Hand-over note after the visit to a contractor's survey department

They need a robotic total station: a surveying instrument on a tripod that measures horizontal and vertical angles and distance, and turns itself to follow a prism, so that one person can set out a site alone. They run their own fleet, repair it on their own bench and pay for every hour out of use. It is a middle-priced instrument: accuracy comes first, but they will compare prices.

What they ask for:
- Angles good to 5 arc seconds, with both telescope faces usable.
- Turning at 120 degrees a second on both axes, without limit.
- A telescope of at least 25x that focuses from 1.5 m. In shafts they also aim straight up.
- Setting up over a ground mark, from 0.6 m above it, on tripod heads up to 5 degrees out of level. The tripod screw is 5/8 inch, 11 threads an inch.
- Four hours on one 7.2 V pack, changed in the field. Mean draw should stay near 9 W.
- Outdoor work from -20 to +50 °C, sealed to IP65.
- At most 6.5 kg ready to work. It must stand in their cases, 240 mm wide, 200 mm deep and 400 mm high inside.
- People snatch it up one-handed. Allow for jolts of three times its weight.
- The levelling foot takes the knocks, so it must come off without tools. Electronics must be reachable without disturbing the optical settings.

We expect 3,000 a year. The maker is an optical instrument works. That volume repays tools for the housings, but not an automatic assembly line. Skilled hands on the adjusting benches are scarce, so each setting should be made once and then stay.

# The design

**Where five arc seconds go**

Five arc seconds are 24 µrad. On a code disc read at 34 mm radius that is 0.8 µm, so no practical centring of the disc is good enough by itself. I put two opposed read heads on each axis, since they cancel eccentricity, and a two-axis liquid tilt sensor on the turning part to correct for a leaning vertical axis.

The layout is a base, a U-shaped alidade and a telescope between its uprights. A single arm would be lighter and more open. But its two bearings would have to share one upright, about 25 mm apart, where 1 µm of error leans the telescope by 8 arc seconds. With a bearing in each upright they stand 79 mm apart, and the same error costs 2.6. The gap is 70 mm wide and the telescope body 66.

The tilt axis stands 236 mm above the tripod head. The dioptre ring sweeps about 75 mm from it and the floor lies 77.9 below, so the telescope passes through with some 2.5 mm to spare. The underside of the handle's bar is 95 mm above the axis. It would stand in a vertical sight, so the handle comes off: lift a bolt, slide 7 mm, raise it.

**Turning without backlash**

A worm drive is cheap and holds without power. But 0.02 mm of backlash at 30 mm radius is 137 arc seconds, in which a tracking loop would hunt. A magnetic torque motor has no backlash, but draws current to hold a position, and I have 9 W for everything. I choose a 60 mm travelling-wave ring motor on each axis, 1:1. A bronze ring with 48 teeth is driven by a piezoceramic ring and pressed against a lined friction ring with 160 N. With friction of 0.3 at 26.3 mm radius it holds 160 × 0.3 × 0.0263 = 1.3 N m unpowered. PET clutch sheets slip at about 0.85 N m and spare the teeth when somebody turns the instrument by hand.

Pan: about 3.9 kg turn, with an inertia near 0.02 kg m². Reaching 2.1 rad/s in half a second takes 0.08 N m, and the lip seal 1.5 N × 0.4 × 47 mm = 0.03. The motor is rated at 0.5. At clutch slip the key on the 17 mm shaft end takes 100 N on 3.6 mm², or 28 MPa.

Tilt: each seal drags 1.3 N × 0.4 × 17 mm = 0.009 N m. With unbalance and acceleration I estimate 0.08 in all, against the same 0.5. The motor's preload seats the right-hand 6803 bearing and a wave washer loads the left one. Both outer rings are then bonded, which removes the play for good.

The pan shaft runs in a hardened sleeve, lapped as a pair to 3 µm of play. Fifteen 4 mm balls under its flange carry the weight and the motor's preload. The far balls stay loaded up to 160 N × 13 mm / 2 = 1 N m, a push of about 7 N at telescope height. Beyond that the play allows 3 µm over 25 mm, or 25 arc seconds, which the tilt sensor has to correct.

The battery could sit low in the base, but its current would then have to cross an endless joint. I put everything electric above. The pan motor's toothed half turns with the shaft, and its flat lead rises through the 10 mm bore beside the plummet's line of sight. Only the telescope needs a slip ring, with six ways.

**One line of sight**

A ranging lens beside the telescope, 50 mm off, would point 1.9 degrees wrong at 1.5 m. Both lasers therefore leave through the middle of the front glass, and the echo returns through the 40 mm objective to a splitter. The objective and a sliding negative lens give a focal length of 215 mm, and with a 7.1 mm eyepiece 30x. Focusing from 1.3 m to infinity takes 6.8 mm of the lens's 10 mm of travel. Lasers and splitters are aimed once and bonded. Reticles are centred by four set screws. The ranging receiver is slid onto the strongest echo and clamped.

**Foot and plummet**

Three M8 × 0.75 screws stand on a 50 mm radius, with 8 mm of travel. Over the 75 mm from one screw to the line of the other two, that gives 6.1 degrees, but along the 86.6 mm between two screws only 5.3. Plain cones under all three would bind, because a tip moves 0.28 mm inward at full tilt. Each hardened tip therefore stands in a radial vee.

A lever swings the lock ring by 20 degrees over the heads of three studs, and a wave washer draws the base down with 200 N. With friction of 0.2 on the 38 mm rim this holds 1.5 N m, above the clutch's 0.85. The optical plummet looks through the hollow shaft and focuses from 0.5 m.

**Metal for the measurement, plastic for the weather**

Milled from solid, the alidade's frame would start as a block of 133 × 131 × 232 mm, 11 kg of aluminium and mostly swarf. At 3,000 a year a die is repaid, so frame and telescope body are die-cast in A380 with draft, and only seats, threads and joint faces are milled. Foot, tribrach body and base are die-cast zinc, whose weight sits low. Covers are moulded ASA, 2.4 mm thick on the alidade's sides. They carry no part of the angle measurement, so a knocked cover is just a spare part. Shafts, trunnions and lens mounts are turned, and flat plates laser-cut.

Against water, each axis has a greased EPDM lip that outside pressure pushes shut, and the screwed covers of the sealed rooms close on foam or rubber gaskets. Cooled from 20 to -20 °C, a closed housing would lose 101 × 40/293 = 14 kPa, pulling the largest key down with 1.2 N. A membrane vent in the panel's back prevents that.

**Building and repairing it**

The pan drive is built upside down, balls first, and screwed into the base. The frame goes onto the shaft, then the plummet is set. The telescope is lowered between the uprights and its trunnions are screwed on from outside. Boards, cables, covers, panel and handle follow. Cables meet in a tunnel under the telescope.

Four screws release a side cover. The left one is notched round the plummet and comes off without touching it. The drive board and tilt motor lie behind the right cover, the power board in the left. The pan drive is the bad case: its hub screws lie under a bonded cover below the telescope, which has to come out first. That gives a stiff, sealed joint, but costs them hours and the settings, so it stays open: before release the motor case's screws must move to the base's underside, so that the base comes off and the motor can be taken out downward, with the shaft left in the frame.

**Check against the brief**

- 5 arc seconds: to be tested, on both faces and over temperature.
- 120 degrees a second, endless: met on torque by the sums above; lining life to be tested.
- Both faces: met, with about 2 mm of clearance at the dioptre ring's outer setting. Straight up: missed for the eye, as the eyepiece then faces the floor 3 mm away. With the handle off the beam is clear, and the instrument's own aiming at a prism there is to be tested. For the eye it needs, before release, a diagonal eyepiece to exchange for the straight one in steep sights, and taller uprights to make room for it; how much taller must be worked out, within the 40 mm that the case leaves.
- 25x and 1.5 m: met, 30x and 1.3 m.
- Ground mark from 0.6 m: met, 0.5 m. Tripod 5 degrees out: met, 5.3 in the worst direction. Tripod thread: met.
- Four hours: to be tested. With cells of 2.6 Ah, 7.2 V × 5.2 Ah / 9 W = 4.2 h would hold only for a fresh, warm pack and the estimated draw. The pack's four cells are therefore of 3.4 Ah, in a case of the same size, which gives 7.2 V × 6.8 Ah / 9 W = 5.4 h when warm. At -20 °C I expect less; what is left there must be measured. The 9 W are an estimate too, to be added up board by board and measured while tracking. Changing the pack: met, by hand, behind a door with two catches.
- IP65 and -20 to +50 °C: to be tested; the lip seals are the doubtful places.
- Mass: met, 5.7 kg of 6.5. Size: met, 214 mm of 240 wide over dial and plummet, 176 of 200 deep with the telescope swinging, 360 of 400 high with the screws fully up.
- Jolt: 170 N at the handle. Its bar sees 170 × 93.5/8 = 2,000 N mm at the spigot, 6 MPa of the 40 or so at which ASA yields. Base and foot pull on the pan joint with 53 N, under the 160 N preload. Handle post, tower and their screws need a pull test.
- Foot off without tools: met. Electronics reachable: met for the drive and power boards, and for the main and keypad boards behind the bezel's six screws; opening the telescope is bench work, but its two boards lift off with the optics left as set. Missed for the pan motor, as told above, and for the encoders' read heads: the pan axis's lie under the frame, and the tilt axis's have their screws behind the code disc, whose hub is also a bearing's nut. Before release all four must be mounted so that they come out with the side covers off; whether the angles hold after a head is changed must be tested.
- Following a prism, and distance: to be tested.
- Settings made once: they are bonded or clamped, but whether they stay through jolts, heat and cold must be tested.
- Price: not costed; that must be done for 3,000 a year before release.

One more weak spot: the dioptre rings have no outer stop, and can be screwed right off. The telescope's ring, screwed out by more than 2.5 mm, strikes the floor as the telescope swings through. The taller uprights must clear it right up to the end of its thread. None of the changes called for above is in the model yet: it still has only the straight eyepiece, the shorter uprights, case screws reached only from above, and read heads that can't be taken out with just the side covers off.

design.py (build123d, millimetres) builds the pieces and their assembly, and ends with product, the parts list, where each made piece names the folder of its shop programs. Its other words: bodies: what moves as one, the first standing still; joins: how the copies of a body hold; joints: a tree, each at 0 in the pose drawn; stops: copies that meet at the end of a range; couples: gears, screws, belts and cables; springs: their two ends; cables: drawn only; order: each copy with the way it comes from, and how far; show: about six seconds of the product at work; yearly: how many are made in a year; spec: the ratings, loads, sizes and flows of such a product; drives: what moves each axis; tools: tool points with their payload. Part 1 of 5:

FILE: design.py
"""Robotic total station: tribrach, base, alidade and telescope, with an ultrasonic ring motor on each axis."""

import functools
import math

from build123d import *


def sin(degrees):
    return math.sin(math.radians(degrees))


def cos(degrees):
    return math.cos(math.radians(degrees))


def tan(degrees):
    return math.tan(math.radians(degrees))


def around(radius, count, start=0):
    """Places evenly spaced on a circle."""
    return [(radius * cos(start + k * 360 / count), radius * sin(start + k * 360 / count)) for k in range(count)]


def paired(*spots):
    """Each place and its mirror image across x = 0."""
    return [(side * x, y) for x, y in spots for side in (-1, 1)]


# ---- Axes and heights above the tripod head
MOUNT_Z = 43.5  # the tribrach's mounting face
TILT_Z = MOUNT_Z + 192.5
TOP_Z = 355
ELEVATION = 13.5  # of the sight line
TRIBRACH_TURN = -125  # where the first levelling screw stands

# ---- Making
DRAFT, CORE_DRAFT = 1, 0.6
WALL = 2.4  # of the moulded covers
GASKET, GASKET_GAP, GASKET_WIDTH = 1, 0.8, 3.2
SEAL_LEAD_IN, SEAL_LEAD_ANGLE = 1, 20  # the cone by which an O-ring enters its bore, ISO 3601-2
SEAL_FLARE = SEAL_LEAD_IN * tan(SEAL_LEAD_ANGLE)
# The long seams take soft closed-cell foam, whose 0.15 N a mm the covers bear between their screws
SIDE_FOAM, SIDE_GROOVE, GROOVE_INSET = 2.5, (3, 0.8), 2.45  # the groove's width and depth, and its middle from the frame's edge
MOUTH_FOAM, MOUTH_GAP = 2, 1.4
BOARD = 1.6
PITCH = {2: 0.4, 2.5: 0.45, 3: 0.5, 4: 0.7, 6: 1}
FINE = 0.75  # pitch of the levelling and optical threads
CLEAR = {2: 2.4, 2.2: 2.5, 2.5: 2.9, 2.9: 3.3, 3: 3.4}
PILOT = {2.2: 1.7, 2.9: 2.3}  # for screws that form their thread in plastic

# ---- Tribrach
LEVEL_SPOTS = around(50, 3)
LEVEL_THREAD, LEVEL_RANGE, LEVEL_TOP = 8, (-3, 5), 36.5
FOOT_HEIGHT, FOOT_CORNER, FOOT_FLOOR = 8, 10.5, 3
SOCKET_D, SOCKET_Z = 14.4, 5.5
# Each screw's hardened tip stands in the radial vee of a hardened seat, and slides in it as the body tilts; grit falls through the drain
VEE_SEAT, VEE_SEAT_Z, VEE_SEAT_TOP, VEE_SEAT_PLAY, VEE_SLIDE, DRAIN_D = (12, 10), 1.7, 5.7, 0.1, 0.5, 2.5
TIP_Z, TIP_R, TIP_FLAT = 4, 4, 0.2
VEE_APEX = TIP_Z + TIP_R - TIP_R / sin(45) - TIP_FLAT
TRIPOD_THREAD, TRIPOD_PITCH = 25.4 * 5 / 8, 25.4 / 11  # 5/8-11 UNC, the surveying tripod's screw
TRIPOD_NUT_D, TRIPOD_NUT_TOP = 22, 16.3
SPRING_PLATE, SPRING_CORNER, SPRING_HOLES = 0.8, 8, (10.8, 25.4)
SPRING_SCREWS, SPRING_LIFT = around(26, 3), 0.3  # two leaves press each levelling screw into its socket with 55 N
KNOB_D, KNOB_Z, KNOB_HEIGHT, KNOB_SEAT, KNOB_BORE = 40, 12.5, 8, 8.5, 8.4  # the rim clears the spring plates at 6 degrees of tilt
BUSH_D, BODY_Z, LOBE_Z, CAP_SEAT, CAP_DEPTH = 14, 26, 40, 11, 0.8
TONGUE_SLIT, TONGUE_FLOOR, TONGUE_ROOT, PLAY_SCREW_Z = 2, 3, 36, 28.5  # a set screw on the bush's tongue takes up the thread's play
DISH_D, DISH_Z, DISH_RIM = 72, 39.5, 41
STUD_SPOTS, STUD_HOLE = around(26, 3), 10.5
LOCK_Z, LOCK_PLATE, LOCK_HUB_D, LOCK_PAD_D = 33.9, 2, 30, 70
LOCK_CEILING, LOCK_WASHER, LOCK_RISE = 37.1, (15.3, 19.3), 0.4  # the ring can rise so far against its wave washer
LOCK_LEVER, LOCK_SWING, LEVER_WIDTH, LEVER_REACH = 60, 20, 10, 56
KEEPER_Z, KEEPER_PLATE, KEEPER_SCREWS = LOCK_Z - 0.25, 1.5, around(11, 3, 60)
SIGHT_HOLE = 14  # the plummet looks down through it
VIAL_R, VIAL_ANGLE, VIAL_D, VIAL_Z = 55.5, 92, 18, 37
VIAL_SPOT = (VIAL_R * cos(VIAL_ANGLE), VIAL_R * sin(VIAL_ANGLE))
VIAL_FLOOR, VIAL_PIP, VIAL_CIRCLE = VIAL_Z - 3, 0.6, around(5.5, 3, VIAL_ANGLE)  # three screws rock the level on a pip
VIAL_SCREWS = [(VIAL_SPOT[0] + x, VIAL_SPOT[1] + y) for x, y in VIAL_CIRCLE]

# ---- Base and pan joint
BASE_Z, BASE_FLOOR, BASE_R, BASE_SHOULDER, BASE_TOP = 40, 43, 48, 61, 76
BASE_WINDOW_D, STUD_BOSS_Z = 18, 49
# The skirt laps the base's collar. The lower groove breaks the water's creep up the gap; the upper one holds a lip seal.
COLLAR_R, SKIRT_BORE, SKIRT_LEAD_IN = 46.3, 93.2, 0.6
CREEP_GROOVE, SEAL_GROOVE = (64, 66, 1.3), (69, 73.5, 2)  # from, to, depth
LIP, LIP_PRESS = 0.9, 0.3  # the lip's thickness, and how far the skirt bends it in: 1.5 N all round, and 0.03 N m of drag
CASE_Z, CASE_FLANGE_D, CASE_FLANGE, CASE_SCREWS = 54, 85, 3, around(38, 4, 45)
CARRIER_Z, CARRIER_PLATE, CARRIER_HUB_Z, LEAD_HOLE = 57, 3, 62, (23, 0)
SLEEVE_PILOT, SLEEVE_FLANGE, SLEEVE_SCREWS = 30, 3.5, around(27, 4)
JOURNAL_D, SHAFT_BORE, SLEEVE_Z, RACE_Z = 22, 10, 66, 98
JOURNAL_PLAY = 0.003  # shaft and sleeve are lapped as a pair
BALL_D, BALL_COUNT, CAGE, CAGE_Z = 4, 15, 1.5, 95.3
DECK_Z, DECK_TOP, DECK_BORE, DECK_FACED, DECK_PAD = 108, 112.5, 18, 88, 0.4
PLUMMET_Z, PLUMMET_ANGLE = 122, 208
HUB_SCREWS = around(14, 4, PLUMMET_ANGLE - 135)
POST_R, POST_FLANGE, POST_SEAT, POST_DOWEL = 11, 2.5, 10.2, around(14, 1, PLUMMET_ANGLE - 90)
MIRROR_SIZE = (15, 15, 2)  # the plummet's mirror lies on a milled 45 degree face of the post, and stands on a ledge
OUTLET, OUTLET_WIDTH, OUTLET_Z = Rot(0, 0, PLUMMET_ANGLE - 180), 6, 114.5  # the post is set down over the motor's flex tail

# ---- Ring motor and encoder, alike on both axes
RING_OUT, RING_IN = 30, 22.5
PIEZO_GAP, PIEZO, VIBRATOR, FRICTION_LINING, FRICTION_RING, CLUTCH, WAVE = 1, 0.5, 5, 0.5, 3.5, 0.5, 1.5
MOTOR_STACK = PIEZO_GAP + PIEZO + VIBRATOR + FRICTION_LINING + FRICTION_RING + 2 * CLUTCH + WAVE
STATOR_HUB, STATOR_WEB = (13.2, 18.5), 0.8  # the ring swings freely on a thin web; only the hub is held
STATOR_SCREWS, STATOR_DOWELS, DOWEL_SEAT = around(16, 4, 45), around(16, 2, 90), 1.98  # the 2 mm dowels are pressed in
TEETH, SLIT_WIDTH, SLIT_DEPTH = 48, 1, 2.5
CASE_TOP = CARRIER_Z + MOTOR_STACK + 5
AXLE_D, NUT = 17, 5  # lock nut KM3, M17 x 1
KEY, KEY_LENGTH, KEY_SEAT, KEYWAY_TO = 3, 6, 1.8, 9.9  # DIN 6885
PAN_KEY_Z = CARRIER_HUB_Z - 3.5
DISC_OUT, DISC_IN, DISC, DISC_GAP = 36, 21, 1.5, 0.7
HEAD_R, HEAD_HEIGHT, HEAD_SCREW = 34, 5.3, 10
PAN_DISC_Z = DECK_Z - HEAD_HEIGHT - DISC_GAP - DISC
PAN_HEAD_SCREWS = paired((HEAD_R, -HEAD_SCREW), (HEAD_R, HEAD_SCREW))
HEAD_LEAD_Y, HEAD_LEAD_D = 18, 8  # passes a read head's plug
HEAD_LEAD_HOLES = [(way * (HEAD_R + 1), way * HEAD_LEAD_Y) for way in (-1, 1)]
SENSOR_Y, SENSOR_SCREW = 28, 15

# ---- Frame; places on its sides are (across, height)
FRAME_X, GAP_X, POCKET_X, FRAME_WALL = 66.5, 35, 39, 4.8
BOTTOM_Z, FLOOR_Z, SEAM_Z = 92, 158.5, 282
HALF_DEPTH, SHOULDER_Z, FACE_R = 50, 160, 600  # the faces rise straight, then lean in on an arc
SKIRT_Z, SKIRT_R, SKIRT_WALL = 62, 49.5, 3.2
MOUTH_X, MOUTH_LOW, MOUTH_HIGH, MOUTH_WALL = 58, -12.7, 45.5, 3.5  # the flanges for panel and rear cover
MOUTH_SCREWS = paired((51.7, -3.5), (51.7, 37.5))
MOUTH_BACK, BROW_Y, BROW_Z, REAR_Y = 40, 53.5, 157, 56
HATCHWAY, FLOOR_COVER, FLOOR_SEAT = (44, 78), (51.5, 85.5), 156.5
COVER_SCREWS = paired((31.4, 275.7), (35, 100.5))
PLUG_SCREWS = [(45.5, TILT_Z + 23), (45.5, TILT_Z - 21)]  # on the right upright's face, (x, height)
PLUG_SEAT_D = 6.4
PLATE_SPOT, PLATE_SIZE, PLATE_DEPTH = (-52.8, 170.7), (20, 8.4), 0.6  # the recess for the serial plate, on the left upright's face
PAD_X, PAD_D, SEAT_D = 40, 55, 36
HOUSING_SCREWS = around(22, 4, 45)
TILT_HEAD_SCREWS = paired((HEAD_SCREW, -HEAD_R), (HEAD_SCREW, HEAD_R))
POST_X, CARRIER_POSTS = 45, around(37, 4, 45)
DRIVE_SCREWS = paired((35, 167), (35, 194))
POSTS, HEAD_PAD = [(y, TILT_Z + z) for y, z in CARRIER_POSTS] + DRIVE_SCREWS, (28, 80)
LUG_X, LUG_HALF, LUG_TOP, LUG_SCREWS = (47, 51), 17, 294, paired((10, 289))
AERIAL_HOLE_X, AERIAL_HOLE_D = 56.5, 8

# ---- Tilt joint, as distances from the middle of the telescope
TRUNNION_X, TRUNNION_PILOT, TRUNNION_FLANGE, TRUNNION_BORE = 32, 14, 4.5, 8
TRUNNION_SCREWS, TRUNNION_SINK = around(13.25, 4, 45), 2.7
# A lip seal in a groove of each upright's bore runs on the rim of the trunnion's flange; bearing and housing lie on its dry side
RIM_D, TILT_LIP_X = 33.5, 34
TILT_GROOVE_X, TILT_GROOVE_WIDTH, TILT_GROOVE_D = 36.2, 1.2, 39
HEEL_WIDTH, HEEL_D = 1.5, 38.2  # the seal's heel, which the groove's flanks squeeze
BEARING_X, BEARING_D, BEARING_WIDTH = 37.5, 26, 5  # 6803
# The motor's preload holds the right bearing on its shoulder, and a wave washer preloads the left one with 32 N.
# Both outer rings are bonded under that load, so that neither bearing nor seat has play.
BEARING_SEAT, BEARING_GAP, BEARING_WASHER = BEARING_D + 0.025, 0.8, (11, 12.9)
HOUSING_X, HOUSING_FLANGE = 37, 3.4
TILT_DISC_X = PAD_X + HEAD_HEIGHT + DISC_GAP
TILT_CARRIER, TILT_CARRIER_R, TILT_CARRIER_HOLE, EAR_R = 2.5, 31, 24, 4
CUP_X = POST_X + TILT_CARRIER + MOTOR_STACK
CUP_HUB_X = CUP_X + 7.5
TILT_KEY_X = CUP_X + 3.5
TRUNNION_END = CUP_HUB_X + NUT + 2
SPACER, BRIDGE_PLATE, BRUSH_SCREWS = 28, 2.5, paired((9, -17))

# ---- Side covers, tower and handle; (across, height) as seen from outside, and distance from the middle
COVER_X = FRAME_X + GASKET_GAP
# Crowns of the flanks: greatest x, its height, the radius in front view, and where the flank starts
LEFT_CROWN, RIGHT_CROWN, TOWER_CROWN = (96.5, 175, 1200, BOTTOM_Z), (99.5, 140, 1300, BOTTOM_Z), (92.8, 255, 350, 140)
CROWN_R, EDGE_R, SIDE_TAPER = 260, 8, 4
SEAM_GAP, SEAM_LEAN, SEAM_STEP = 0.3, 4, 0.7
DOOR_X, DOOR_WALL, DOOR_GAP, TAB_HALF, TAB_R = 84, 1.8, 0.3, 15, 3.8
DOOR_SWING_GAP = 0.85
BATTERY_DOOR = dict(way=1, lip=190.15, edge=266, hinge=(273, 88.6), catches=paired((37.6, 224.5)),
                    seal=(-32, 32, 180, 266))  # way: its hinge is above or below
PORT_HATCH = dict(way=-1, lip=189.3, edge=149, hinge=(142, 92), catches=[(-40.6, 175), (41.4, 158.5)], seal=(-33.8, 26.2, 154, 200))
SEAL_RIB, SEAL_BED, DOOR_FOAM, LINING = 1.1, 1.2, 2.5, 1.8
CATCH_X, CATCH_LENGTH, CATCH_TRAVEL = 87.4, 15, 4
HINGE_PIN, HINGE_PIN_LENGTH, HINGE_PIN_FROM, HINGE_END = 3, 16, 9, 47
HINGE_EYE = 2.93  # tight on the pin, so that a door stays where it is put
BATTERY, BATTERY_Z, WELL_X = (40, 70, 38), 227.8, 52.2  # four 18650 cells in their case
# Two posts of the frame take the push on the battery, and keep the well 2.7 clear of the code disc
WELL_STOPS, WELL_STOP_D, WELL_STOP_X = paired((18.5, 193.5)), 6.5, WELL_X - LINING - 0.2
BATTERY_KEY, SCOOP, SCOOP_DEPTH = (10, 1.7, 1.8), (57.6, 24), 8  # the key's place, width and height; room for two fingers
CONTACT_Z, CONTACT_WINDOW, CONTACT_FLANGE = 195.5, (16, 4), (22, 6)
PORT_WINDOW, PORT_SPOT, SERIAL_SPOT = (34, 20), (6, 168), (-23, 168)
POWER_X, POWER_SCREWS = 69.5, paired((31, 153), (31, 182))
PLUMMET_NOTCH, PLUMMET_ROOM = 23, 15.8  # the left cover is notched round the plummet, and comes off without disturbing it
# A bezel on the frame closes the notch from behind, and carries the plummet's seal and that length of the cover's gasket
PLUMMET_SEAT, PLUMMET_HOLE, PLUMMET_SCREWS = 80, 14, [(62.3, PLUMMET_Z + way * 13) for way in (-1, 1)]
DIAL_SPOTS, DIAL_D, DIAL_SEAT, DIAL_FACE, DIAL_GUARD = [(-15, 175.5), (-15, 118)], 36, 92, 105.5, 101
SIDE_KEY_SPOTS, SIDE_KEY_SEAT, PANEL_THREAD = [(20, 147), (20, 178)], 95.5, 10  # trigger and power key
PANEL_NUT, DIAL_HUB, SEALING_WASHER = 2.3, 2.3, 0.5
BAR_Z, BAR_D, BAR_SPIGOT, POST_FACE = 342.4, 23.5, 19.5, 58.5
# Dogs in the post's socket enter notches in the bar's end, one way round only, and keep the hand's twist off the bar's screw
DOG_ANGLES, DOG_SPAN, DOG_WIDTH, DOG_HEIGHT, DOG_PLAY = (30, 150, 210, 270, 330), (4.5, 11), 2.4, 2, 0.1
FOOT_TOP, FOOT_SLOPE = (293.5, 303.5), 26.5  # of the handle's post
FOOT_BEVEL = (19, 39, 7.5, 3)  # from and to, across the foot; how far its end and its top then fall back
TOWER_SCREWS, TOWER_SEAT = [*paired((18, 308)), (0, BAR_Z)], 68
LAMP_SPOT, LAMP_SIZE = (47, 347.5), (15, 6)
RADIO_X, RADIO_SCREWS = 42, [(0, 299), (0, 325)]
HANDLE_STUDS, HANDLE_PINS, HANDLE_SLIDE, STUD_NECK = [(53, -20), (53, 20)], [(57, -10), (57, 10)], 7, 3.6  # (x, y)
BOLT_X, BOLT_D, BOLT_LIFT, BOLT_SHELF, BOLT_HOLE = 55.5, 7, 3, 296, 3.4
BUTTON_Z = 302  # the button rests on the foot's slope, and so keeps the bolt off the floor of its hole
BOLT_SPRING = dict(wire=0.6, outer=6.2, active_coils=5, free_length=13, fitted_length=9.5)  # 4.5 N, and 8.3 N lifted

# ---- Control panel; (right, up) on its face, depth out of it
PANEL_LEAN, PANEL_ORIGIN = 19, (0, -85.5, 109)
PANEL_LEFT, PANEL_STEP, PANEL_RIGHT, PANEL_LOW, PANEL_HIGH, KEYPAD_HIGH = -67.5, 42, 92.5, -45, 47.5, 55.5
PANEL_WALL, PANEL_SEAM, PANEL_BACK, PANEL_FLOOR, KEYPAD_RISE = 2.2, -8, -14.6, -12.8, 0.8
PANEL_RIM, BEZEL_FOAM = PANEL_SEAM - GASKET_GAP, 1.2
SCREEN_SPOT, SCREEN_WINDOW, DISPLAY = (-10.5, 0), (95, 57), (105.5, 67.2, 4.5)
BEZEL_SCREWS = [(-62.3, -40), (-62.3, 41.5), (37, -40), (37, 41.5), (87, -40), (87, 49.5)]
BEZEL_SEAT = -3.6
KEY_COLUMNS, SMALL_ROWS, LARGE_ROWS = (56, 67.7, 79.4), (40, 30.4), (21.4, 12.2, 3, -6.2)
SMALL_KEYS = [(u, v) for v in SMALL_ROWS for u in KEY_COLUMNS] + [(KEY_COLUMNS[0], -15.4)]
LARGE_KEYS = [(u, v) for v in LARGE_ROWS for u in KEY_COLUMNS]
ENTER_KEY, ARROW_PAD, MICROPHONE = (KEY_COLUMNS[0], -34.7), (73, -23), (KEY_COLUMNS[0], -24)
ARROW_SWELL = (18.4, 0.6)  # the raised field between the arrow keys: its width and height
ARROW_KEYS = [(ARROW_PAD[0] + u, ARROW_PAD[1] + v) for u, v in around(6.8, 4)]
KEYS = [*SMALL_KEYS, *LARGE_KEYS, ENTER_KEY, *ARROW_KEYS]
KEYPAD_W, KEYPAD_SCREWS = -6.2, [(73.6, 35.2), (61.8, 16.8), (73.6, -1.6), (67, -36.5)]
KEY_WEB, MAT_SQUEEZE, SWITCH_HEIGHT, KEY_GAP = 0.6, 0.5, 1.6, 0.25
MAIN_W, MAIN_SCREWS = -9.1, [(u, v) for u in (-42, 26) for v in (-37, 37)]
BACK_WINDOW, BACK_WINDOW_V, BACK_COLLAR = (92, 42.6), 17.7, 10  # its collar stiffens the floor over the gasket
# The sealed room breathes through a membrane in the panel's back; the hole slopes down and out, in the lee of the right cover
VENT_SPOT, VENT_SEAT, VENT_HOLE, VENT_D, VENT_THICK = (72, 20), PANEL_FLOOR - 0.3, 3, 10.2, 0.3

# ---- Telescope: y toward the objective, z up
SCOPE_X, SCOPE_Y, SCOPE_Z, SCOPE_TOP, SCOPE_END_R = 33, 47.5, 30, 58.5, 250
SCOPE_PAD, SCOPE_SCREWS, SCOPE_SEAT = 48.5, paired((27.5, -39.5), (27.5, 39.5)), 35
SCOPE_BOARD_SCREWS = paired((25.5, -24), (25.5, 24))
CROSS_WALL, CROSS_TOP, CROSS_BORE = (10, 17), 22, 32  # behind the tilt axis
SPLITTER, BENCH_THICK, BENCH_END = 20, 3, 11
# The splitter is bonded on a milled pad of the web, between two lugs and against two more in front
WEB_Z, SPLITTER_PAD, SPLITTER_SEAT = -SPLITTER / 2 - 0.6 - BENCH_THICK / 2, 16, (SPLITTER + 0.25, SPLITTER)
SPLITTER_LUGS, SPLITTER_LUG, SPLITTER_LUG_TOP = paired((11.4, -1), (8, 11.4)), 4, 2.5 - SPLITTER / 2
# The echo comes up through the splitters and a grey wheel to its focus at z = 42. The receiver is slid onto it, 0.6 each way, and clamped
RECEIVER_Z, RECEIVER_PLATE, RECEIVER_POSTS, ECHO_HOLE = 24.8, 2.5, paired((21, -14.4)), 9.5
RECEIVER, RECEIVER_FLANGE, RECEIVER_SCREWS, RECEIVER_SHIFT = (10, 10, 17), (22, 10, 2.2), paired((8.5, 0)), 0.6
WHEEL_SPOT, WHEEL_D, WHEEL_Z = (0, -11.5), 32, 22.8
STEPPER_D, STEPPER_PILOT, STEPPER_FLANGE, STEPPER_SHAFT, STEPPER_SCREWS = 10, 6, 0.5, 1.5, paired((7.5, WHEEL_SPOT[1]))
RECEIVER_TOP = RECEIVER_Z + RECEIVER_PLATE
CELL_PILOT, CELL_SCREWS, CELL_SHOULDER, CELL_END = 42, around(24, 4, 45), 56, 67.5
BEAM_Z, BEAM_HOLE, GLASS_Y = 24, 3, 62
BENCH_Y, BENCH_PLATE, UNIT = 33, 2, 8  # the lasers' plate, and the height of what stands on it
BENCH_Z, BENCH_SCREWS = BEAM_Z - UNIT / 2 - BENCH_PLATE, paired((20, BENCH_Y))
GUIDE_Z, GUIDE_D = 41, 11
SIGHT_SCREWS, SIGHT_Z, SIGHT_FOOT, SIGHT_SEAT = [(6.8, -3.5), (6.8, 15.5)], 58.2, 2.8, 1.2
FOCUS_D, FOCUS_FACE, FOCUS_BORE, FOCUS_FLANGE = 65, 61.3, 45.2, 58
FOCUS_THREAD, FOCUS_PITCH, FOCUS_TRAVEL, FOCUS_PIN, FOCUS_PIN_AT = 40, 1.5, 5, 3, 26.5
FOCUS_GLAND = 1.35  # a running squeeze of 10% on both soft O-rings: the ring turns with 0.1 N m
TUBE_D, TUBE_BORE, TUBE_SEAL_AT, TUBE_WALL_AT, TUBE_END = 34, 28, 51, 53, 59
EYE_X, PLATE_SCREWS = -9, [(2, -14.4), (2, 14.4)]
BARREL_THREAD, EYE_THREAD, BARREL_R, EYE_SHOULDER, EYE_FACE, EYE_PLAY = 10, 16, 9, 7, 14.2, 0.5
PLUMMET_NECK, PLUMMET_STOP, PLUMMET_FACE = 88.8, 92.3, 103
# The plummet has f 21 and 3x. A lens slides between objective and reticle and moves the image 1.5 mm, of which 0.5 m to infinity takes 0.8.
# The objective's cell is screwed in or out by up to 0.8 mm, which moves the image twice as far, and is then locked
PLUMMET_SHOULDER, PLUMMET_JOINT, PLUMMET_LENS_AT, CELL_SETTING = PLUMMET_SEAT + 1.4, 75, 84, 0.8  # the shoulder leaves room for the foam seal
PLUMMET_GUIDE, PLUMMET_BORE, PLUMMET_THREAD, PLUMMET_PITCH = 13, 9.3, 17, 1
PLUMMET_PIN, PLUMMET_PIN_AT, PLUMMET_TRAVEL = 2, 95.2, 0.8


# ---- Planes on which pieces are drawn and placed
def side_plane(side, x=0, z=0):
    """Faces outward on the left (-1) or the right (1), with y up."""
    return Plane((side * x, 0, z), x_dir=(0, side, 0), z_dir=(side, 0, 0))


def under(z):
    """Faces down at that height, with x and y as seen from below."""
    return Plane((0, 0, z), x_dir=(1, 0, 0), z_dir=(0, 0, -1))


def flipped(spots):
    """The same places as seen from the other side."""
    return [(x, -y) for x, y in spots]


PANEL = Plane(PANEL_ORIGIN, x_dir=(1, 0, 0), z_dir=(0, -cos(PANEL_LEAN), sin(PANEL_LEAN)))
FRONT_MOUTH = PANEL.offset(PANEL_BACK - MOUTH_GAP)
REAR_MOUTH = Plane((0, REAR_Y, BOTTOM_Z - MOUTH_LOW), x_dir=(-1, 0, 0), z_dir=(0, 1, 0))
PLUMMET = Plane((0, 0, PLUMMET_Z), x_dir=(-sin(PLUMMET_ANGLE), cos(PLUMMET_ANGLE), 0), z_dir=(cos(PLUMMET_ANGLE), sin(PLUMMET_ANGLE), 0))
MIRROR = Plane(PLUMMET.origin, x_dir=PLUMMET.y_dir + PLUMMET.z_dir, z_dir=PLUMMET.y_dir - PLUMMET.z_dir)  # with x up the slope
PLUMMET_IN_COVER = Plane(side_plane(-1).location.inverse() * PLUMMET.location)
FORE = Plane((0, 0, 0), x_dir=(1, 0, 0), z_dir=(0, 1, 0))
AFT = Plane.XZ
RISING, SINKING = (Align.CENTER, Align.CENTER, Align.MIN), (Align.CENTER, Align.CENTER, Align.MAX)


# ---- Sketches and features that many pieces use
def outline(corners):
    """A closed sketch through corners (x, y), or (x, y, radius) where rounded."""
    with BuildSketch() as shape:
        Polygon(*[c[:2] for c in corners], align=None)
        for x, y, radius in (c for c in corners if len(c) == 3):
            fillet(shape.vertices().sort_by_distance((x, y, 0))[0], radius)
    return shape.sketch


def oblong(x0, x1, y0, y1, radius=0):
    return outline([(x, y, radius) if radius else (x, y) for x, y in ((x0, y0), (x1, y0), (x1, y1), (x0, y1))])


def centred(size, spot=(0, 0), radius=0):
    return oblong(spot[0] - size[0] / 2, spot[0] + size[0] / 2, spot[1] - size[1] / 2, spot[1] + size[1] / 2, radius)


def section(profile):
    """Half a turned piece, through corners (r, z); a third number is a chamfer, or a radius if negative."""
    corners = []
    for before, (r, z, *edge), after in zip(profile[-1:] + profile, profile, profile[1:] + profile[:1]):
        if edge and edge[0] > 0:
            corners += [tuple(Vector(r, z) + (Vector(*near[:2]) - Vector(r, z)).normalized() * edge[0])[:2] for near in (before, after)]
        else:
            corners.append((r, z, -edge[0]) if edge else (r, z))
    return outline(corners)


def turn(profile, mode=Mode.ADD):
    revolve(Plane.XZ * section(profile), Axis.Z, mode=mode)


def turned(profile):
    with BuildPart() as piece:
        turn(profile)
    return piece.part


def ring_profile(inner, outer, z0, z1):
    return [(inner, z0), (outer, z0), (outer, z1), (inner, z1)]


def relief(r, z0, z1, depth):
    """The corners of a groove from z0 to z1 in a diameter of radius r."""
    return [(r, z0), (r - depth, z0), (r - depth, z1), (r, z1)]


def prism(sketch, plane, length, taper=0, mode=Mode.ADD):
    """A sketch drawn out along the plane's normal (against it if negative); it narrows by the taper."""
    way = plane.z_dir * math.copysign(1, length)
    with BuildPart() as drawn:
        extrude(plane * sketch, abs(length), dir=way)
        if taper:
            flanks = [[f for f in solid.faces() if abs(f.normal_at().dot(way)) < 0.01] for solid in drawn.solids()]
            add([solid.draft(faces, Plane(plane.origin, z_dir=way), taper) for solid, faces in zip(drawn.solids(), flanks)], mode=Mode.REPLACE)
    add(drawn.part, mode=mode)


def block(x0, x1, y0, y1, z0, z1, mode=Mode.ADD):
    with Locations((x0, y0, z0)):
        Box(x1 - x0, y1 - y0, z1 - z0, align=Align.MIN, mode=mode)


def pegs(plane, spots, d, length, draft=0, mode=Mode.ADD):
    """Round bosses, d across on the plane, along its normal (against it if negative); they grow by the draft."""
    far = d + 2 * abs(length) * tan(draft)
    with Locations(plane), Locations(*spots):
        if draft:
            Cone(*((d / 2, far / 2) if length > 0 else (far / 2, d / 2)), abs(length), align=RISING if length > 0 else SINKING, mode=mode)
        else:
            Cylinder(d / 2, abs(length), align=RISING if length > 0 else SINKING, mode=mode)


def holes(plane, spots, d, depth, draft=0):
    """Holes into the face that lies in the plane; with draft they narrow inward."""
    pegs(plane, spots, d, -depth, -draft, Mode.SUBTRACT)


def wells(plane, spots, d, height, draft=DRAFT):
    """Openings that rise and widen from a floor in the plane."""
    pegs(plane, spots, d, height, draft, Mode.SUBTRACT)


def tapped(plane, spots, d, depth):
    """Blind threads, with the tap drill three pitches deeper."""
    holes(plane, spots, d, depth)
    holes(plane, spots, round(d - PITCH[d], 2), depth + 3 * PITCH[d])


def pilot_holes(plane, spots, screw, depth):
    holes(plane, spots, PILOT[screw] + 0.1, depth, CORE_DRAFT)


def screw_bosses(plane, spots, screw, length, depth):
    """Bosses that end in the plane, each with a pilot hole for a thread-forming screw."""
    pegs(plane, spots, 2 * screw, -length, CORE_DRAFT)
    pilot_holes(plane, spots, screw, depth)


def flutes(radius, count, d, z0, z1, draft=2):
    """Grooves for the fingers in a rim that narrows from z0 to z1."""
    pegs(Plane.XY.offset(z0), around(radius, count, 180 / count), d, z1 - z0, draft, Mode.SUBTRACT)


def plate(sketch, thickness):
    with BuildPart() as piece:
        prism(sketch, Plane.XY, thickness)
    return piece.part


def pierced(sketch, *groups):
    """A sketch less groups of holes, each (places, diameter)."""
    with BuildSketch() as shape:
        add(sketch)
        for spots, d in groups:
            with Locations(*spots):
                Circle(d / 2, mode=Mode.SUBTRACT)
    return shape.sketch


def disc(outer, inner=0):
    with BuildSketch() as shape:
        Circle(outer)
        if inner:
            Circle(inner, mode=Mode.SUBTRACT)
    return shape.sketch


def band(outer, inner):
    with BuildSketch() as shape:
        add(outer)
        add(inner, mode=Mode.SUBTRACT)
    return shape.sketch


CENTRE = [(0, 0)]


# ================================================================ Tribrach
def rounded_triangle(radius):
    """Its corners are centred on the levelling screws."""
    reach = math.hypot(*LEVEL_SPOTS[0]) + 2 * radius
    return outline([(x, y, radius) for x, y in around(reach, 3)])


LOBES = [Pos(*place) * Rot(0, 0, 120 * k) for k, place in enumerate(LEVEL_SPOTS)]  # each with its x outward
PLAY_SCREWS = [Plane(lobe * Pos(0, BUSH_D / 2 + 4, PLAY_SCREW_Z) * FORE.location) for lobe in LOBES]


def make_foot_plate(stock=0):
    """With stock: the casting."""
    top = Plane.XY.offset(FOOT_HEIGHT)
    with BuildPart() as foot:
        prism(rounded_triangle(FOOT_CORNER), Plane.XY, FOOT_HEIGHT, 3)
        if stock:
            prism(rounded_triangle(FOOT_CORNER), Plane.XY, -stock, 3)
        with BuildPart(mode=Mode.SUBTRACT):
            prism(rounded_triangle(FOOT_CORNER - 3.4), top, FOOT_FLOOR - FOOT_HEIGHT, 4)
            pegs(top, LEVEL_SPOTS, 18, -6, 4, Mode.SUBTRACT)
            pegs(top, CENTRE, TRIPOD_NUT_D + 6, -6, 4, Mode.SUBTRACT)
            pegs(top, SPRING_SCREWS, 6.6, -6, 4, Mode.SUBTRACT)
        wells(Plane.XY.offset(SOCKET_Z), LEVEL_SPOTS, SOCKET_D, 3, 5)
        holes(top, CENTRE, TRIPOD_NUT_D - 0.8, FOOT_HEIGHT + stock, 2)
        if not stock:
            holes(top, CENTRE, TRIPOD_NUT_D, FOOT_HEIGHT)
            holes(top, SPRING_SCREWS, 3, FOOT_HEIGHT)
            holes(top, LEVEL_SPOTS, DRAIN_D, FOOT_HEIGHT)
            for lobe in LOBES:
                prism(lobe * vee_seat_outline(VEE_SEAT_PLAY), Plane.XY.offset(VEE_SEAT_Z), FOOT_HEIGHT, mode=Mode.SUBTRACT)
    return foot.part


def vee_seat_outline(grow=0):
    with BuildSketch() as shape:
        SlotOverall(*[size + grow for size in VEE_SEAT])
    return shape.sketch


def make_vee_seat():
    top, depth = Plane.XY.offset(VEE_SEAT_TOP), VEE_SEAT_TOP - VEE_APEX
    with BuildPart() as seat:
        prism(vee_seat_outline(), top, VEE_SEAT_Z - VEE_SEAT_TOP)
        with BuildSketch(top):
            SlotCenterToCenter(2 * VEE_SLIDE, 2 * depth)
        extrude(amount=0.1 - depth, taper=45, mode=Mode.SUBTRACT)
        holes(top, CENTRE, DRAIN_D, VEE_SEAT_TOP - VEE_SEAT_Z)
    return seat.part


def spring_plate_outline():
    return pierced(rounded_triangle(SPRING_CORNER), (LEVEL_SPOTS, SPRING_HOLES[0]), (CENTRE, SPRING_HOLES[1]), (SPRING_SCREWS, CLEAR[3]))


def make_spring_plate():
    return plate(spring_plate_outline(), SPRING_PLATE)


# Turned pieces of the tribrach
TRIPOD_NUT = [(TRIPOD_THREAD / 2, 0.3), (TRIPOD_NUT_D / 2 + 0.02, 0.3, 0.4),
              (TRIPOD_NUT_D / 2 + 0.02, FOOT_HEIGHT), (12.5, FOOT_HEIGHT), (12.5, TRIPOD_NUT_TOP, 0.4), (TRIPOD_THREAD / 2, TRIPOD_NUT_TOP)]
KNOB_TOP = KNOB_Z + KNOB_HEIGHT
TIP_CORNER, TIP_TOP = TIP_FLAT + TIP_R * tan(30), 6.4
LEVELLING_SCREW = [(0, TIP_Z), (TIP_CORNER, TIP_Z, -TIP_R), (TIP_CORNER + (TIP_TOP - TIP_Z) * tan(30), TIP_TOP),
                   (6.4, TIP_TOP, 0.3), (6.4, FOOT_HEIGHT + SPRING_LIFT),
                   (4.6, FOOT_HEIGHT + SPRING_LIFT), (4.6, KNOB_Z), (KNOB_SEAT / 2, KNOB_Z), (KNOB_SEAT / 2, KNOB_TOP, 0.25),
                   *relief(LEVEL_THREAD / 2, KNOB_TOP, KNOB_TOP + 1.6, 0.6)[1:], (LEVEL_THREAD / 2, LEVEL_TOP, 0.5), (0, LEVEL_TOP)]
STOP_THREAD, STOP_WASHER = (4, 6.5), 0.8  # a washer on the screw's end meets the step in its bush, and keeps it captive
BUSH_Z, BUSH_STEP = KNOB_TOP - LEVEL_RANGE[0], LEVEL_TOP - LEVEL_RANGE[1]
LEVELLING_BUSH = [(LEVEL_THREAD / 2, BUSH_Z), (9, BUSH_Z, 0.4), (9, BODY_Z), (BUSH_D / 2 + 0.025, BODY_Z), (BUSH_D / 2 + 0.025, LOBE_Z, 0.5),
                  (CAP_SEAT / 2, LOBE_Z, 0.2), (CAP_SEAT / 2, BUSH_STEP), (LEVEL_THREAD / 2, BUSH_STEP)]
TONGUE_FLOORS = [Plane(Rot(0, 0, angle) * FORE.offset(TONGUE_FLOOR).location) for angle in (0, -90)]  # the tongue lies between two radial slits
TONGUE_ENDS = [(0, -z) for z in (BUSH_Z - TONGUE_SLIT, TONGUE_ROOT)]
BUSH_CAP = [(0, 3), (4.55, 3), (4.65, 0.1 - CAP_DEPTH), (CAP_SEAT / 2 - 0.12, 0.1 - CAP_DEPTH),
            (CAP_SEAT / 2 - 0.08, 0), (6.3, 0), (6.1, 4.3, -1), (0, 4.5)]
LOCK_TOP = LOCK_Z + LOCK_PLATE
# The lock ring rides up a ramp on each stud's head; its wave washer then draws the base into the dish with 200 N.
STUD_END, STUD_RAMP = 29.6, [(5, LOCK_Z - 0.5), (3.8, LOCK_Z)]
BASE_STUD = [(0, STUD_END), (5, STUD_END, 1.5), *STUD_RAMP, (3, LOCK_Z), (3, LOCK_CEILING), (5, LOCK_CEILING),
             (5, BASE_Z), *relief(3, BASE_Z, BASE_Z + 1.6, 0.7)[1:], (3, STUD_BOSS_Z - 0.5, 0.7), (0, STUD_BOSS_Z - 0.5)]
SLOT_WIDTH, SLOT_DEPTH = 1, 1  # for a screwdriver


def slotted(profile, z):
    """A turned piece with a screwdriver slot in its end at z."""
    with BuildPart() as piece:
        turn(profile)
        block(-25, 25, -SLOT_WIDTH / 2, SLOT_WIDTH / 2, z - SLOT_DEPTH, z + SLOT_DEPTH, Mode.SUBTRACT)
    return piece.part


def make_tripod_nut():
    return turned(TRIPOD_NUT)


def make_levelling_screw():
    with BuildPart() as screw:
        turn(LEVELLING_SCREW)
        tapped(Plane.XY.offset(LEVEL_TOP), CENTRE, *STOP_THREAD)
    return screw.part


def make_levelling_bush():
    with BuildPart() as bush:
        turn(LEVELLING_BUSH)
        for floor in TONGUE_FLOORS:
            with BuildSketch(floor):
                SlotArc(Edge.make_line(*TONGUE_ENDS), TONGUE_SLIT)
            extrude(amount=BUSH_D / 2, mode=Mode.SUBTRACT)
    return bush.part


def make_bush_cap():
    return turned(BUSH_CAP)


def make_base_stud():
    return slotted(BASE_STUD, STUD_END)


def make_levelling_knob(drilled=True):
    r, seat = KNOB_D / 2, KNOB_BORE / 2
    low, high = (seat, seat) if drilled else (seat - 0.15, seat - 0.3)
    with BuildPart() as knob:
        turn([(low, 0), (seat + 2.6, 0), (seat + 2.9, KNOB_HEIGHT - 2.4), (r - 3.2, KNOB_HEIGHT - 3),
              (r - 2.9, 0), (r, 0), (r - 0.3, KNOB_HEIGHT - 0.6, -1.2), (9, KNOB_HEIGHT), (high, KNOB_HEIGHT)])
        flutes(r + 0.3, 48, 1.6, 0, KNOB_HEIGHT, 1.5)
    return knob.part


def tribrach_block():
    with BuildSketch() as shape:
        Circle(45)
        with Locations(*LEVEL_SPOTS):
            Circle(11)
        with Locations(VIAL_SPOT):
            Circle(12)
        for amount in (4, -4):  # rounds the inside corners
            offset(amount=amount)
    with BuildPart() as solid:
        prism(shape.sketch, Plane.XY.offset(BODY_Z), LOBE_Z - BODY_Z, 3.2)
    return solid.part


def lever_notch():
    """The lock lever swings between its two ends."""
    ends = [(LOCK_LEVER - LOCK_SWING, -1), (LOCK_LEVER, 1)]
    edges = [[(r * cos(a) - way * LEVER_WIDTH / 2 * sin(a), r * sin(a) + way * LEVER_WIDTH / 2 * cos(a)) for r in (38, 56)[::-way]]
             for a, way in ends]
    return outline(edges[0] + edges[1])


def make_tribrach_body(stock=0):
    """With stock: the casting."""
    sole, ceiling = Plane.XY.offset(BODY_Z), LOCK_CEILING
    with BuildPart() as body:
        add(tribrach_block())
        pegs(Plane.XY.offset(LOBE_Z), CENTRE, 2 * DISH_RIM + 0.6, MOUNT_Z + stock - LOBE_Z, -4)
        wells(Plane.XY.offset(DISH_Z), CENTRE, DISH_D - 1.2, 5, 3)
        with BuildPart(mode=Mode.SUBTRACT):
            pegs(sole, CENTRE, 84, ceiling - BODY_Z, -3)
            prism(lever_notch(), Plane.XY.offset(ceiling), BODY_Z - ceiling, -DRAFT)
            prism(Rot(0, 0, VIAL_ANGLE) * outline([(30, -8.6), (VIAL_R + 9, -8.6, 8), (VIAL_R + 9, 6, 6), (VIAL_R - 7, 12, 3),
                                                   (VIAL_R - 12, 22), (30, 22)]), sole, VIAL_FLOOR - BODY_Z, 3)
            pegs(sole, LEVEL_SPOTS, 20, 12, DRAFT, Mode.SUBTRACT)
            prism(disc(LOCK_PAD_D / 2, LOCK_WASHER[1] + 0.8), Plane.XY.offset(LOCK_TOP + LOCK_RISE), 1, -10, Mode.SUBTRACT)
            pegs(Plane.XY.offset(KEEPER_Z), CENTRE, LOCK_HUB_D - 0.5, ceiling - KEEPER_Z, 3, Mode.SUBTRACT)
        wells(Plane.XY.offset(VIAL_Z - VIAL_PIP), [VIAL_SPOT], VIAL_D + 0.3, 4, 3)
        pegs(Plane.XY.offset(VIAL_Z), [VIAL_SPOT], 3, -VIAL_PIP, 20)
        holes(under(BODY_Z), flipped(LEVEL_SPOTS), BUSH_D - 0.7, LOBE_Z - BODY_Z, 1.2)
        wells(Plane.XY.offset(KEEPER_Z), CENTRE, SIGHT_HOLE, 7, 3)
        if not stock:
            dish = Plane.XY.offset(DISH_Z)
            wells(dish, CENTRE, DISH_D, 5, 0)
            holes(Plane.XY.offset(LOBE_Z), LEVEL_SPOTS, BUSH_D, LOBE_Z - BODY_Z)
            holes(dish, STUD_SPOTS, STUD_HOLE, DISH_Z - LOCK_TOP)
            holes(dish, KEEPER_SCREWS, 2.5, 7)
            holes(Plane.XY.offset(VIAL_Z), VIAL_SCREWS, CLEAR[2], VIAL_Z - VIAL_FLOOR)
            for plane in PLAY_SCREWS:
                holes(plane, CENTRE, 3, 5)
    return body.part


def lock_ring_outline():
    radius = math.hypot(*STUD_SPOTS[0])
    with BuildSketch() as ring:
        Circle(LOCK_PAD_D / 2)
        add(Rot(0, 0, LOCK_LEVER) * oblong(0, LEVER_REACH, -LEVER_WIDTH / 2, LEVER_WIDTH / 2, 1.5))
        fillet([v for v in ring.vertices() if abs(math.hypot(v.X, v.Y) - LOCK_PAD_D / 2) < 0.01 and v.Y > 1], 2)
        Circle(LOCK_HUB_D / 2, mode=Mode.SUBTRACT)
        for k in range(3):
            SlotArc(Edge.make_circle(radius, start_angle=120 * k - 2, end_angle=120 * k + LOCK_SWING), 6.6, mode=Mode.SUBTRACT)
        with Locations(*around(radius, 3, LOCK_SWING)):
            Circle(STUD_HOLE / 2 + 0.2, mode=Mode.SUBTRACT)
    return ring.sketch


def make_lock_ring():
    return plate(lock_ring_outline(), LOCK_PLATE)


def keeper_outline():
    return pierced(disc(19, SIGHT_HOLE / 2), (KEEPER_SCREWS, CLEAR[2.5]))


def make_lock_keeper():
    return plate(keeper_outline(), KEEPER_PLATE)


GRIP_SLOT = 8.5


def make_lock_grip():
    with BuildPart() as grip:
        prism(centred((14.4, 6.6), radius=2.4), Plane.XY, GRIP_SLOT + 2.4, 2)
        fillet(grip.edges().group_by(Axis.Z)[-1], 1.5)
        prism(centred((LEVER_WIDTH + 0.3, LOCK_PLATE + 0.25)), Plane.XY, GRIP_SLOT, 0.6, Mode.SUBTRACT)
    return grip.part


def make_base(stock=0):
    """With stock: the casting."""
    spigot, bore = DISH_D / 2 - 0.03, CASE_FLANGE_D / 2
    with BuildPart() as base:
        turn([(SIGHT_HOLE / 2 + 0.2, BASE_Z), (spigot + 0.3, BASE_Z), (spigot + 0.5, MOUNT_Z - 0.5),
              (DISH_RIM, MOUNT_Z - 0.5), (DISH_RIM + 0.3, 44.5), (BASE_R - 0.3, 52, -3), (BASE_R, BASE_SHOULDER),
              (COLLAR_R + 0.55, BASE_SHOULDER), (COLLAR_R + 0.25, BASE_TOP), (bore - 0.25, BASE_TOP), (bore - 0.7, 52),
              (38, 47), (33.5, 47), (33, BASE_FLOOR), (BASE_WINDOW_D / 2 + 0.3, BASE_FLOOR),
              (BASE_WINDOW_D / 2 + 0.2, BASE_FLOOR - 1.2), (SIGHT_HOLE / 2, BASE_FLOOR - 1.2)])
        pegs(Plane.XY.offset(STUD_BOSS_Z), STUD_SPOTS, 10.4, BASE_FLOOR - STUD_BOSS_Z, 4)
        holes(Plane.XY.offset(STUD_BOSS_Z), STUD_SPOTS, 4.6, STUD_BOSS_Z - BASE_Z, 2)
        for x, y in CASE_SCREWS:
            prism(Rot(0, 0, math.degrees(math.atan2(y, x))) * oblong(34.6, 42.6, -3.4, 3.4, 3),
                  Plane.XY.offset(CASE_Z + 0.5), 46.6 - CASE_Z - 0.5, -3)
        if not stock:
            turn([(spigot - 1.5, BASE_Z - 1), (50, BASE_Z - 1), (50, MOUNT_Z), (spigot, MOUNT_Z), (spigot, BASE_Z + 0.5)], Mode.SUBTRACT)
            grooves = [*relief(COLLAR_R, *CREEP_GROOVE), *relief(COLLAR_R, *SEAL_GROOVE)]
            turn([(50, BASE_SHOULDER), (COLLAR_R, BASE_SHOULDER), *grooves, (COLLAR_R, BASE_TOP - 0.6), (COLLAR_R - 0.6, BASE_TOP), (50, BASE_TOP)],
                 Mode.SUBTRACT)
            wells(Plane.XY.offset(CASE_Z), CENTRE, CASE_FLANGE_D, BASE_TOP - CASE_Z, 0)
            tapped(Plane.XY.offset(CASE_Z), CASE_SCREWS, 3, 6)
            holes(Plane.XY.offset(STUD_BOSS_Z), STUD_SPOTS, 6, STUD_BOSS_Z - BASE_Z)
    return base.part


PAN_SEAL_Z, LIP_Z = SEAL_GROOVE[0] + 0.1, SEAL_GROOVE[0] + 0.5


def make_pan_seal():
    """Its lip points down, so that the skirt slides on over it and water from below presses it shut."""
    floor, top, tip = COLLAR_R - SEAL_GROOVE[2] - 0.1, SEAL_GROOVE[1] - 0.1, SKIRT_BORE / 2 + LIP_PRESS
    return turned([(floor, PAN_SEAL_Z), (floor + 0.9, PAN_SEAL_Z), (floor + 0.9, top - 1.2), (floor + 1.3, top - 1.2),
                   (tip - LIP, LIP_Z), (tip, LIP_Z), (floor + 2, top), (floor, top)])


CEILING_Z = CARRIER_Z + MOTOR_STACK
GUIDE_R = RING_OUT + 0.06  # the friction ring slips in this bore

MOTOR_CASE = [(31.2, CASE_Z), (CASE_FLANGE_D / 2 - 0.02, CASE_Z, 0.4),
              (CASE_FLANGE_D / 2 - 0.02, CASE_Z + CASE_FLANGE, 0.3), (33.5, CASE_Z + CASE_FLANGE), (33.5, CASE_TOP, 0.6),
              (SLEEVE_PILOT / 2, CASE_TOP, 0.4), (SLEEVE_PILOT / 2, CEILING_Z),
              (GUIDE_R, CEILING_Z), (GUIDE_R, CEILING_Z - 5.5), (31.2, CEILING_Z - 6.6)]
BALL_R = JOURNAL_D / 2 + BALL_D / 2
RACE_FOOT = RACE_Z - BALL_D / 2 - BALL_D / 2 * (1 + 2**0.5)  # where the 45 degree race meets the bore
CIRCLIP_Z = SLEEVE_Z - 1.4


def sleeve_profile(stock=0):
    """With stock: as turned, before its bore and race are ground."""
    bore, flange = JOURNAL_D / 2 - stock, CASE_TOP + SLEEVE_FLANGE
    return [(bore, SLEEVE_Z), (SLEEVE_PILOT / 2 - 0.02 + stock, SLEEVE_Z, 0.5 + stock),
            (SLEEVE_PILOT / 2 - 0.02 + stock, CASE_TOP), (31, CASE_TOP, 0.3), (31, flange), (22, flange), (22, PAN_DISC_Z - 2.5),
            (24, PAN_DISC_Z - 2.5), (24, PAN_DISC_Z), (DISC_IN - 0.05, PAN_DISC_Z),
            (DISC_IN - 0.05, PAN_DISC_Z + DISC, 0.3), (18, PAN_DISC_Z + DISC), (18, CAGE_Z), (bore + CAGE_Z - RACE_FOOT, CAGE_Z), (bore, RACE_FOOT)]


def shaft_profile(stock=0):
    """With stock: as turned, before its journal and race are ground."""
    journal, end, nut_top = (JOURNAL_D - JOURNAL_PLAY) / 2 + stock, CARRIER_Z - CARRIER_PLATE - NUT - 0.5, CARRIER_Z - CARRIER_PLATE
    return [(SHAFT_BORE / 2, end), (AXLE_D / 2, end, 0.6), *relief(AXLE_D / 2, nut_top - 0.8, nut_top + 0.8, 0.7),
            (AXLE_D / 2, CARRIER_HUB_Z), (journal, CARRIER_HUB_Z, 0.3 + stock),
            *relief(journal, CIRCLIP_Z, CIRCLIP_Z + 1.3, 0.5 + stock), (journal, RACE_Z - stock), (17.5, RACE_Z - stock),
            (17.5, DECK_Z, 0.3), (DECK_BORE / 2 - 0.02, DECK_Z), (DECK_BORE / 2 - 0.02, DECK_Z + 2.8, 0.4), (SHAFT_BORE / 2, DECK_Z + 2.8, 0.4)]


PAN_CARRIER = [(AXLE_D / 2 + 0.02, CARRIER_Z - CARRIER_PLATE), (RING_OUT + 0.4, CARRIER_Z - CARRIER_PLATE, 0.3),
               (RING_OUT + 0.4, CARRIER_Z, 0.3), (13, CARRIER_Z), (13, CARRIER_HUB_Z, 0.4), (AXLE_D / 2 + 0.02, CARRIER_HUB_Z, 0.4)]
POST_TOP = PLUMMET_Z + 9
PRISM_POST = [(SHAFT_BORE / 2, DECK_TOP - 1.4), (DECK_BORE / 2 - 0.02, DECK_TOP - 1.4, 0.3), (DECK_BORE / 2 - 0.02, DECK_TOP),
              (18, DECK_TOP, 0.3), (18, DECK_TOP + POST_FLANGE, 0.3), (POST_R, DECK_TOP + POST_FLANGE),
              (POST_R, POST_TOP, 0.5), (SHAFT_BORE / 2, POST_TOP, 0.3)]
TOOTH_ROOT = VIBRATOR - SLIT_DEPTH
FRICTION_TRACK = (RING_IN + 0.5, RING_OUT)
LEAD_HOLE_D = 7  # for the piezo ring's 5 mm flex tail


def vibrator_profile(stock=0):
    """With stock: as turned, before its teeth are ground and lapped."""
    (bore, hub), seat = STATOR_HUB, -PIEZO - PIEZO_GAP
    return [(bore, seat, 0.3), (hub, seat), (hub, 0), (RING_OUT, 0), (RING_OUT, TOOTH_ROOT - 0.1), (RING_OUT - 2, VIBRATOR + stock),
            (RING_IN + 2, VIBRATOR + stock), (RING_IN, TOOTH_ROOT - 0.1), (RING_IN, STATOR_WEB), (bore, STATOR_WEB)]


def friction_profile(stock=0):
    """With stock: as turned, before the lining's seat is ground."""
    return [(r, z, 0.3) for r, z in ring_profile(*FRICTION_TRACK, -stock, FRICTION_RING)]


def key_seat(z):
    """For a parallel key in a shaft's +x side."""
    with BuildSketch(Plane.YZ.offset(AXLE_D / 2 - KEY_SEAT)) as seat:
        with Locations((0, z)):
            SlotOverall(KEY_LENGTH, KEY, rotation=90)
    extrude(seat.sketch, 3, mode=Mode.SUBTRACT)


def keyway(z0, z1):
    block(0, KEYWAY_TO, -KEY / 2 - 0.02, KEY / 2 + 0.02, z0, z1, Mode.SUBTRACT)


def make_motor_case():
    with BuildPart() as case:
        turn(MOTOR_CASE)
        holes(Plane.XY.offset(CASE_Z + CASE_FLANGE), CASE_SCREWS, CLEAR[3], CASE_FLANGE)
        holes(Plane.XY.offset(CASE_TOP), SLEEVE_SCREWS, 3, CASE_TOP - CEILING_Z)
    return case.part


def make_pan_sleeve():
    with BuildPart() as sleeve:
        turn(sleeve_profile())
        holes(Plane.XY.offset(CASE_TOP + SLEEVE_FLANGE), SLEEVE_SCREWS, CLEAR[3], SLEEVE_FLANGE)
    return sleeve.part


def cage_outline():
    """Its pockets are open toward the journal, on which the balls run."""
    return pierced(disc(17.3, BALL_R - 1.1), (around(BALL_R, BALL_COUNT), BALL_D + 0.25))


def make_ball_cage():
    return plate(cage_outline(), CAGE)


def make_pan_shaft():
    with BuildPart() as shaft:
        turn(shaft_profile())
        tapped(Plane.XY.offset(DECK_Z), HUB_SCREWS, 3, 6)
        key_seat(PAN_KEY_Z)
    return shaft.part


def make_pan_carrier():
    with BuildPart() as carrier:
        turn(PAN_CARRIER)
        for spots, d in (([LEAD_HOLE], LEAD_HOLE_D), (STATOR_SCREWS, 2.5), (STATOR_DOWELS, DOWEL_SEAT)):
            holes(Plane.XY.offset(CARRIER_Z), spots, d, CARRIER_PLATE)
        keyway(CARRIER_Z - CARRIER_PLATE, CARRIER_HUB_Z)
    return carrier.part


def make_prism_post():
    """Clamps the deck to the shaft, and holds the plummet's mirror and tube."""
    with BuildPart() as post:
        turn(PRISM_POST)
        holes(Plane.XY.offset(DECK_TOP + POST_FLANGE), HUB_SCREWS, CLEAR[3], POST_FLANGE)
        wells(PLUMMET.offset(POST_SEAT), CENTRE, 13, 2, 0)
        holes(PLUMMET.offset(POST_SEAT), CENTRE, BARREL_THREAD, POST_SEAT)
        holes(Plane.XY.offset(DECK_TOP + POST_FLANGE), POST_DOWEL, 3.03, POST_FLANGE)
        prism(OUTLET * oblong(0, 20, -OUTLET_WIDTH / 2, OUTLET_WIDTH / 2), Plane.XY.offset(OUTLET_Z + 1.5), -6, mode=Mode.SUBTRACT)
        prism(oblong(-MIRROR_SIZE[0] / 2, 20, -20, 20), MIRROR, 20, mode=Mode.SUBTRACT)
    return post.part


def make_vibrator():
    with BuildPart() as ring:
        turn(vibrator_profile())
        for spots, d in ((STATOR_SCREWS, CLEAR[2.5]), (STATOR_DOWELS, 2.05)):
            holes(Plane.XY.offset(STATOR_WEB), spots, d, 3)
        with Locations((0, 0, TOOTH_ROOT)), PolarLocations((RING_IN + RING_OUT) / 2, TEETH):
            Box(10, SLIT_WIDTH, 3, align=RISING, mode=Mode.SUBTRACT)
    return ring.part


def make_friction_ring():
    return turned(friction_profile())


def clutch_outline():
    return disc(RING_OUT - 0.1, RING_IN + 1)


def make_clutch_sheet():
    return plate(clutch_outline(), CLUTCH)


def lining_outline():
    return disc(FRICTION_TRACK[1] - 0.3, FRICTION_TRACK[0] + 0.3)


def make_friction_lining():
    return plate(lining_outline(), FRICTION_LINING)


# ================================================================ Tilt joint, inside the uprights
BEARING_END = BEARING_X + BEARING_WIDTH
FLANGE_END = TRUNNION_X + TRUNNION_FLANGE


def trunnion_profile(shoulder, nut_at, end):
    return [(TRUNNION_BORE / 2, TRUNNION_X - 3), (TRUNNION_PILOT / 2 - 0.02, TRUNNION_X - 3, 0.4),
            (TRUNNION_PILOT / 2 - 0.02, TRUNNION_X), (RIM_D / 2 - SEAL_FLARE, TRUNNION_X), (RIM_D / 2, TRUNNION_X + SEAL_LEAD_IN),
            (RIM_D / 2, FLANGE_END, 0.2), (9.8, FLANGE_END), (9.8, shoulder),
            (AXLE_D / 2, shoulder), *relief(AXLE_D / 2, nut_at - 1, nut_at + 0.6, 0.7), (AXLE_D / 2, end, 0.6), (TRUNNION_BORE / 2, end, 0.3)]


HUB_X, HUB_END, HUB_PINS = BEARING_END - BEARING_GAP, TILT_DISC_X + DISC, paired((14, 0))  # the encoder's hub is the left bearing's nut
LEFT_TRUNNION = trunnion_profile(BEARING_X - BEARING_GAP, HUB_X + 0.6, HUB_END)
RIGHT_TRUNNION = trunnion_profile(BEARING_X, CUP_HUB_X, TRUNNION_END)
HOUSING_END = PAD_X + HOUSING_FLANGE
BEARING_HOUSING = [(BEARING_SEAT / 2, HOUSING_X, 0.3), (SEAT_D / 2 - 0.02, HOUSING_X, 0.4), (SEAT_D / 2 - 0.02, PAD_X),
                   (26.5, PAD_X, 0.3), (26.5, HOUSING_END, 0.3), (11.8, HOUSING_END), (11.8, BEARING_END), (BEARING_SEAT / 2, BEARING_END)]
ENCODER_HUB = [(AXLE_D / 2, HUB_X), (9.9, HUB_X), (9.9, HOUSING_END + 0.6), (24, HOUSING_END + 0.6, 0.3),
               (24, TILT_DISC_X), (DISC_IN - 0.05, TILT_DISC_X), (DISC_IN - 0.05, HUB_END, 0.3), (AXLE_D / 2, HUB_END)]
CUP_SPACER = [(AXLE_D / 2 + 0.03, BEARING_END, 0.2), (9.9, BEARING_END, 0.2), (9.9, CUP_X, 0.2), (AXLE_D / 2 + 0.03, CUP_X, 0.2)]
ROTOR_CUP = [(GUIDE_R, CUP_X - 6, 0.5), (32.5, CUP_X - 6, 0.3), (32.5, CUP_X + 3, 0.5), (14, CUP_X + 3),
             (14, CUP_HUB_X, 0.4), (AXLE_D / 2 + 0.02, CUP_HUB_X), (AXLE_D / 2 + 0.02, CUP_X, 0.4), (GUIDE_R, CUP_X)]
SINK_D, COUNTERSINK_D = 5, 6.8


def trunnion(profile, keyed):
    with BuildPart() as piece:
        turn(profile)
        holes(Plane.XY.offset(FLANGE_END), TRUNNION_SCREWS, CLEAR[2.5], TRUNNION_FLANGE)
        holes(Plane.XY.offset(FLANGE_END), TRUNNION_SCREWS, SINK_D, TRUNNION_SINK)
        if keyed:
            key_seat(TILT_KEY_X)
    return piece.part


def make_left_trunnion():
    return trunnion(LEFT_TRUNNION, False)


def make_right_trunnion():
    return trunnion(RIGHT_TRUNNION, True)


def make_bearing_housing():
    with BuildPart() as housing:
        turn(BEARING_HOUSING)
        with Locations(Plane.XY.offset(HOUSING_END)), Locations(*HOUSING_SCREWS):
            CounterSinkHole(CLEAR[3] / 2, COUNTERSINK_D / 2, HOUSING_FLANGE, 90)
    return housing.part


def make_tilt_seal():
    """Its lip points to the telescope, so that the trunnion slides in from behind it and water from outside presses it shut."""
    low, high = (TILT_GROOVE_X + (TILT_GROOVE_WIDTH + way * HEEL_WIDTH) / 2 for way in (-1, 1))
    tip, root = RIM_D / 2 - LIP_PRESS, SEAT_D / 2
    return turned([(tip, TILT_LIP_X), (tip + LIP, TILT_LIP_X), (root, low), (HEEL_D / 2, low, -0.5), (HEEL_D / 2, high, -0.5),
                   (root + 0.2, high), (root - 0.8, high - 1)])
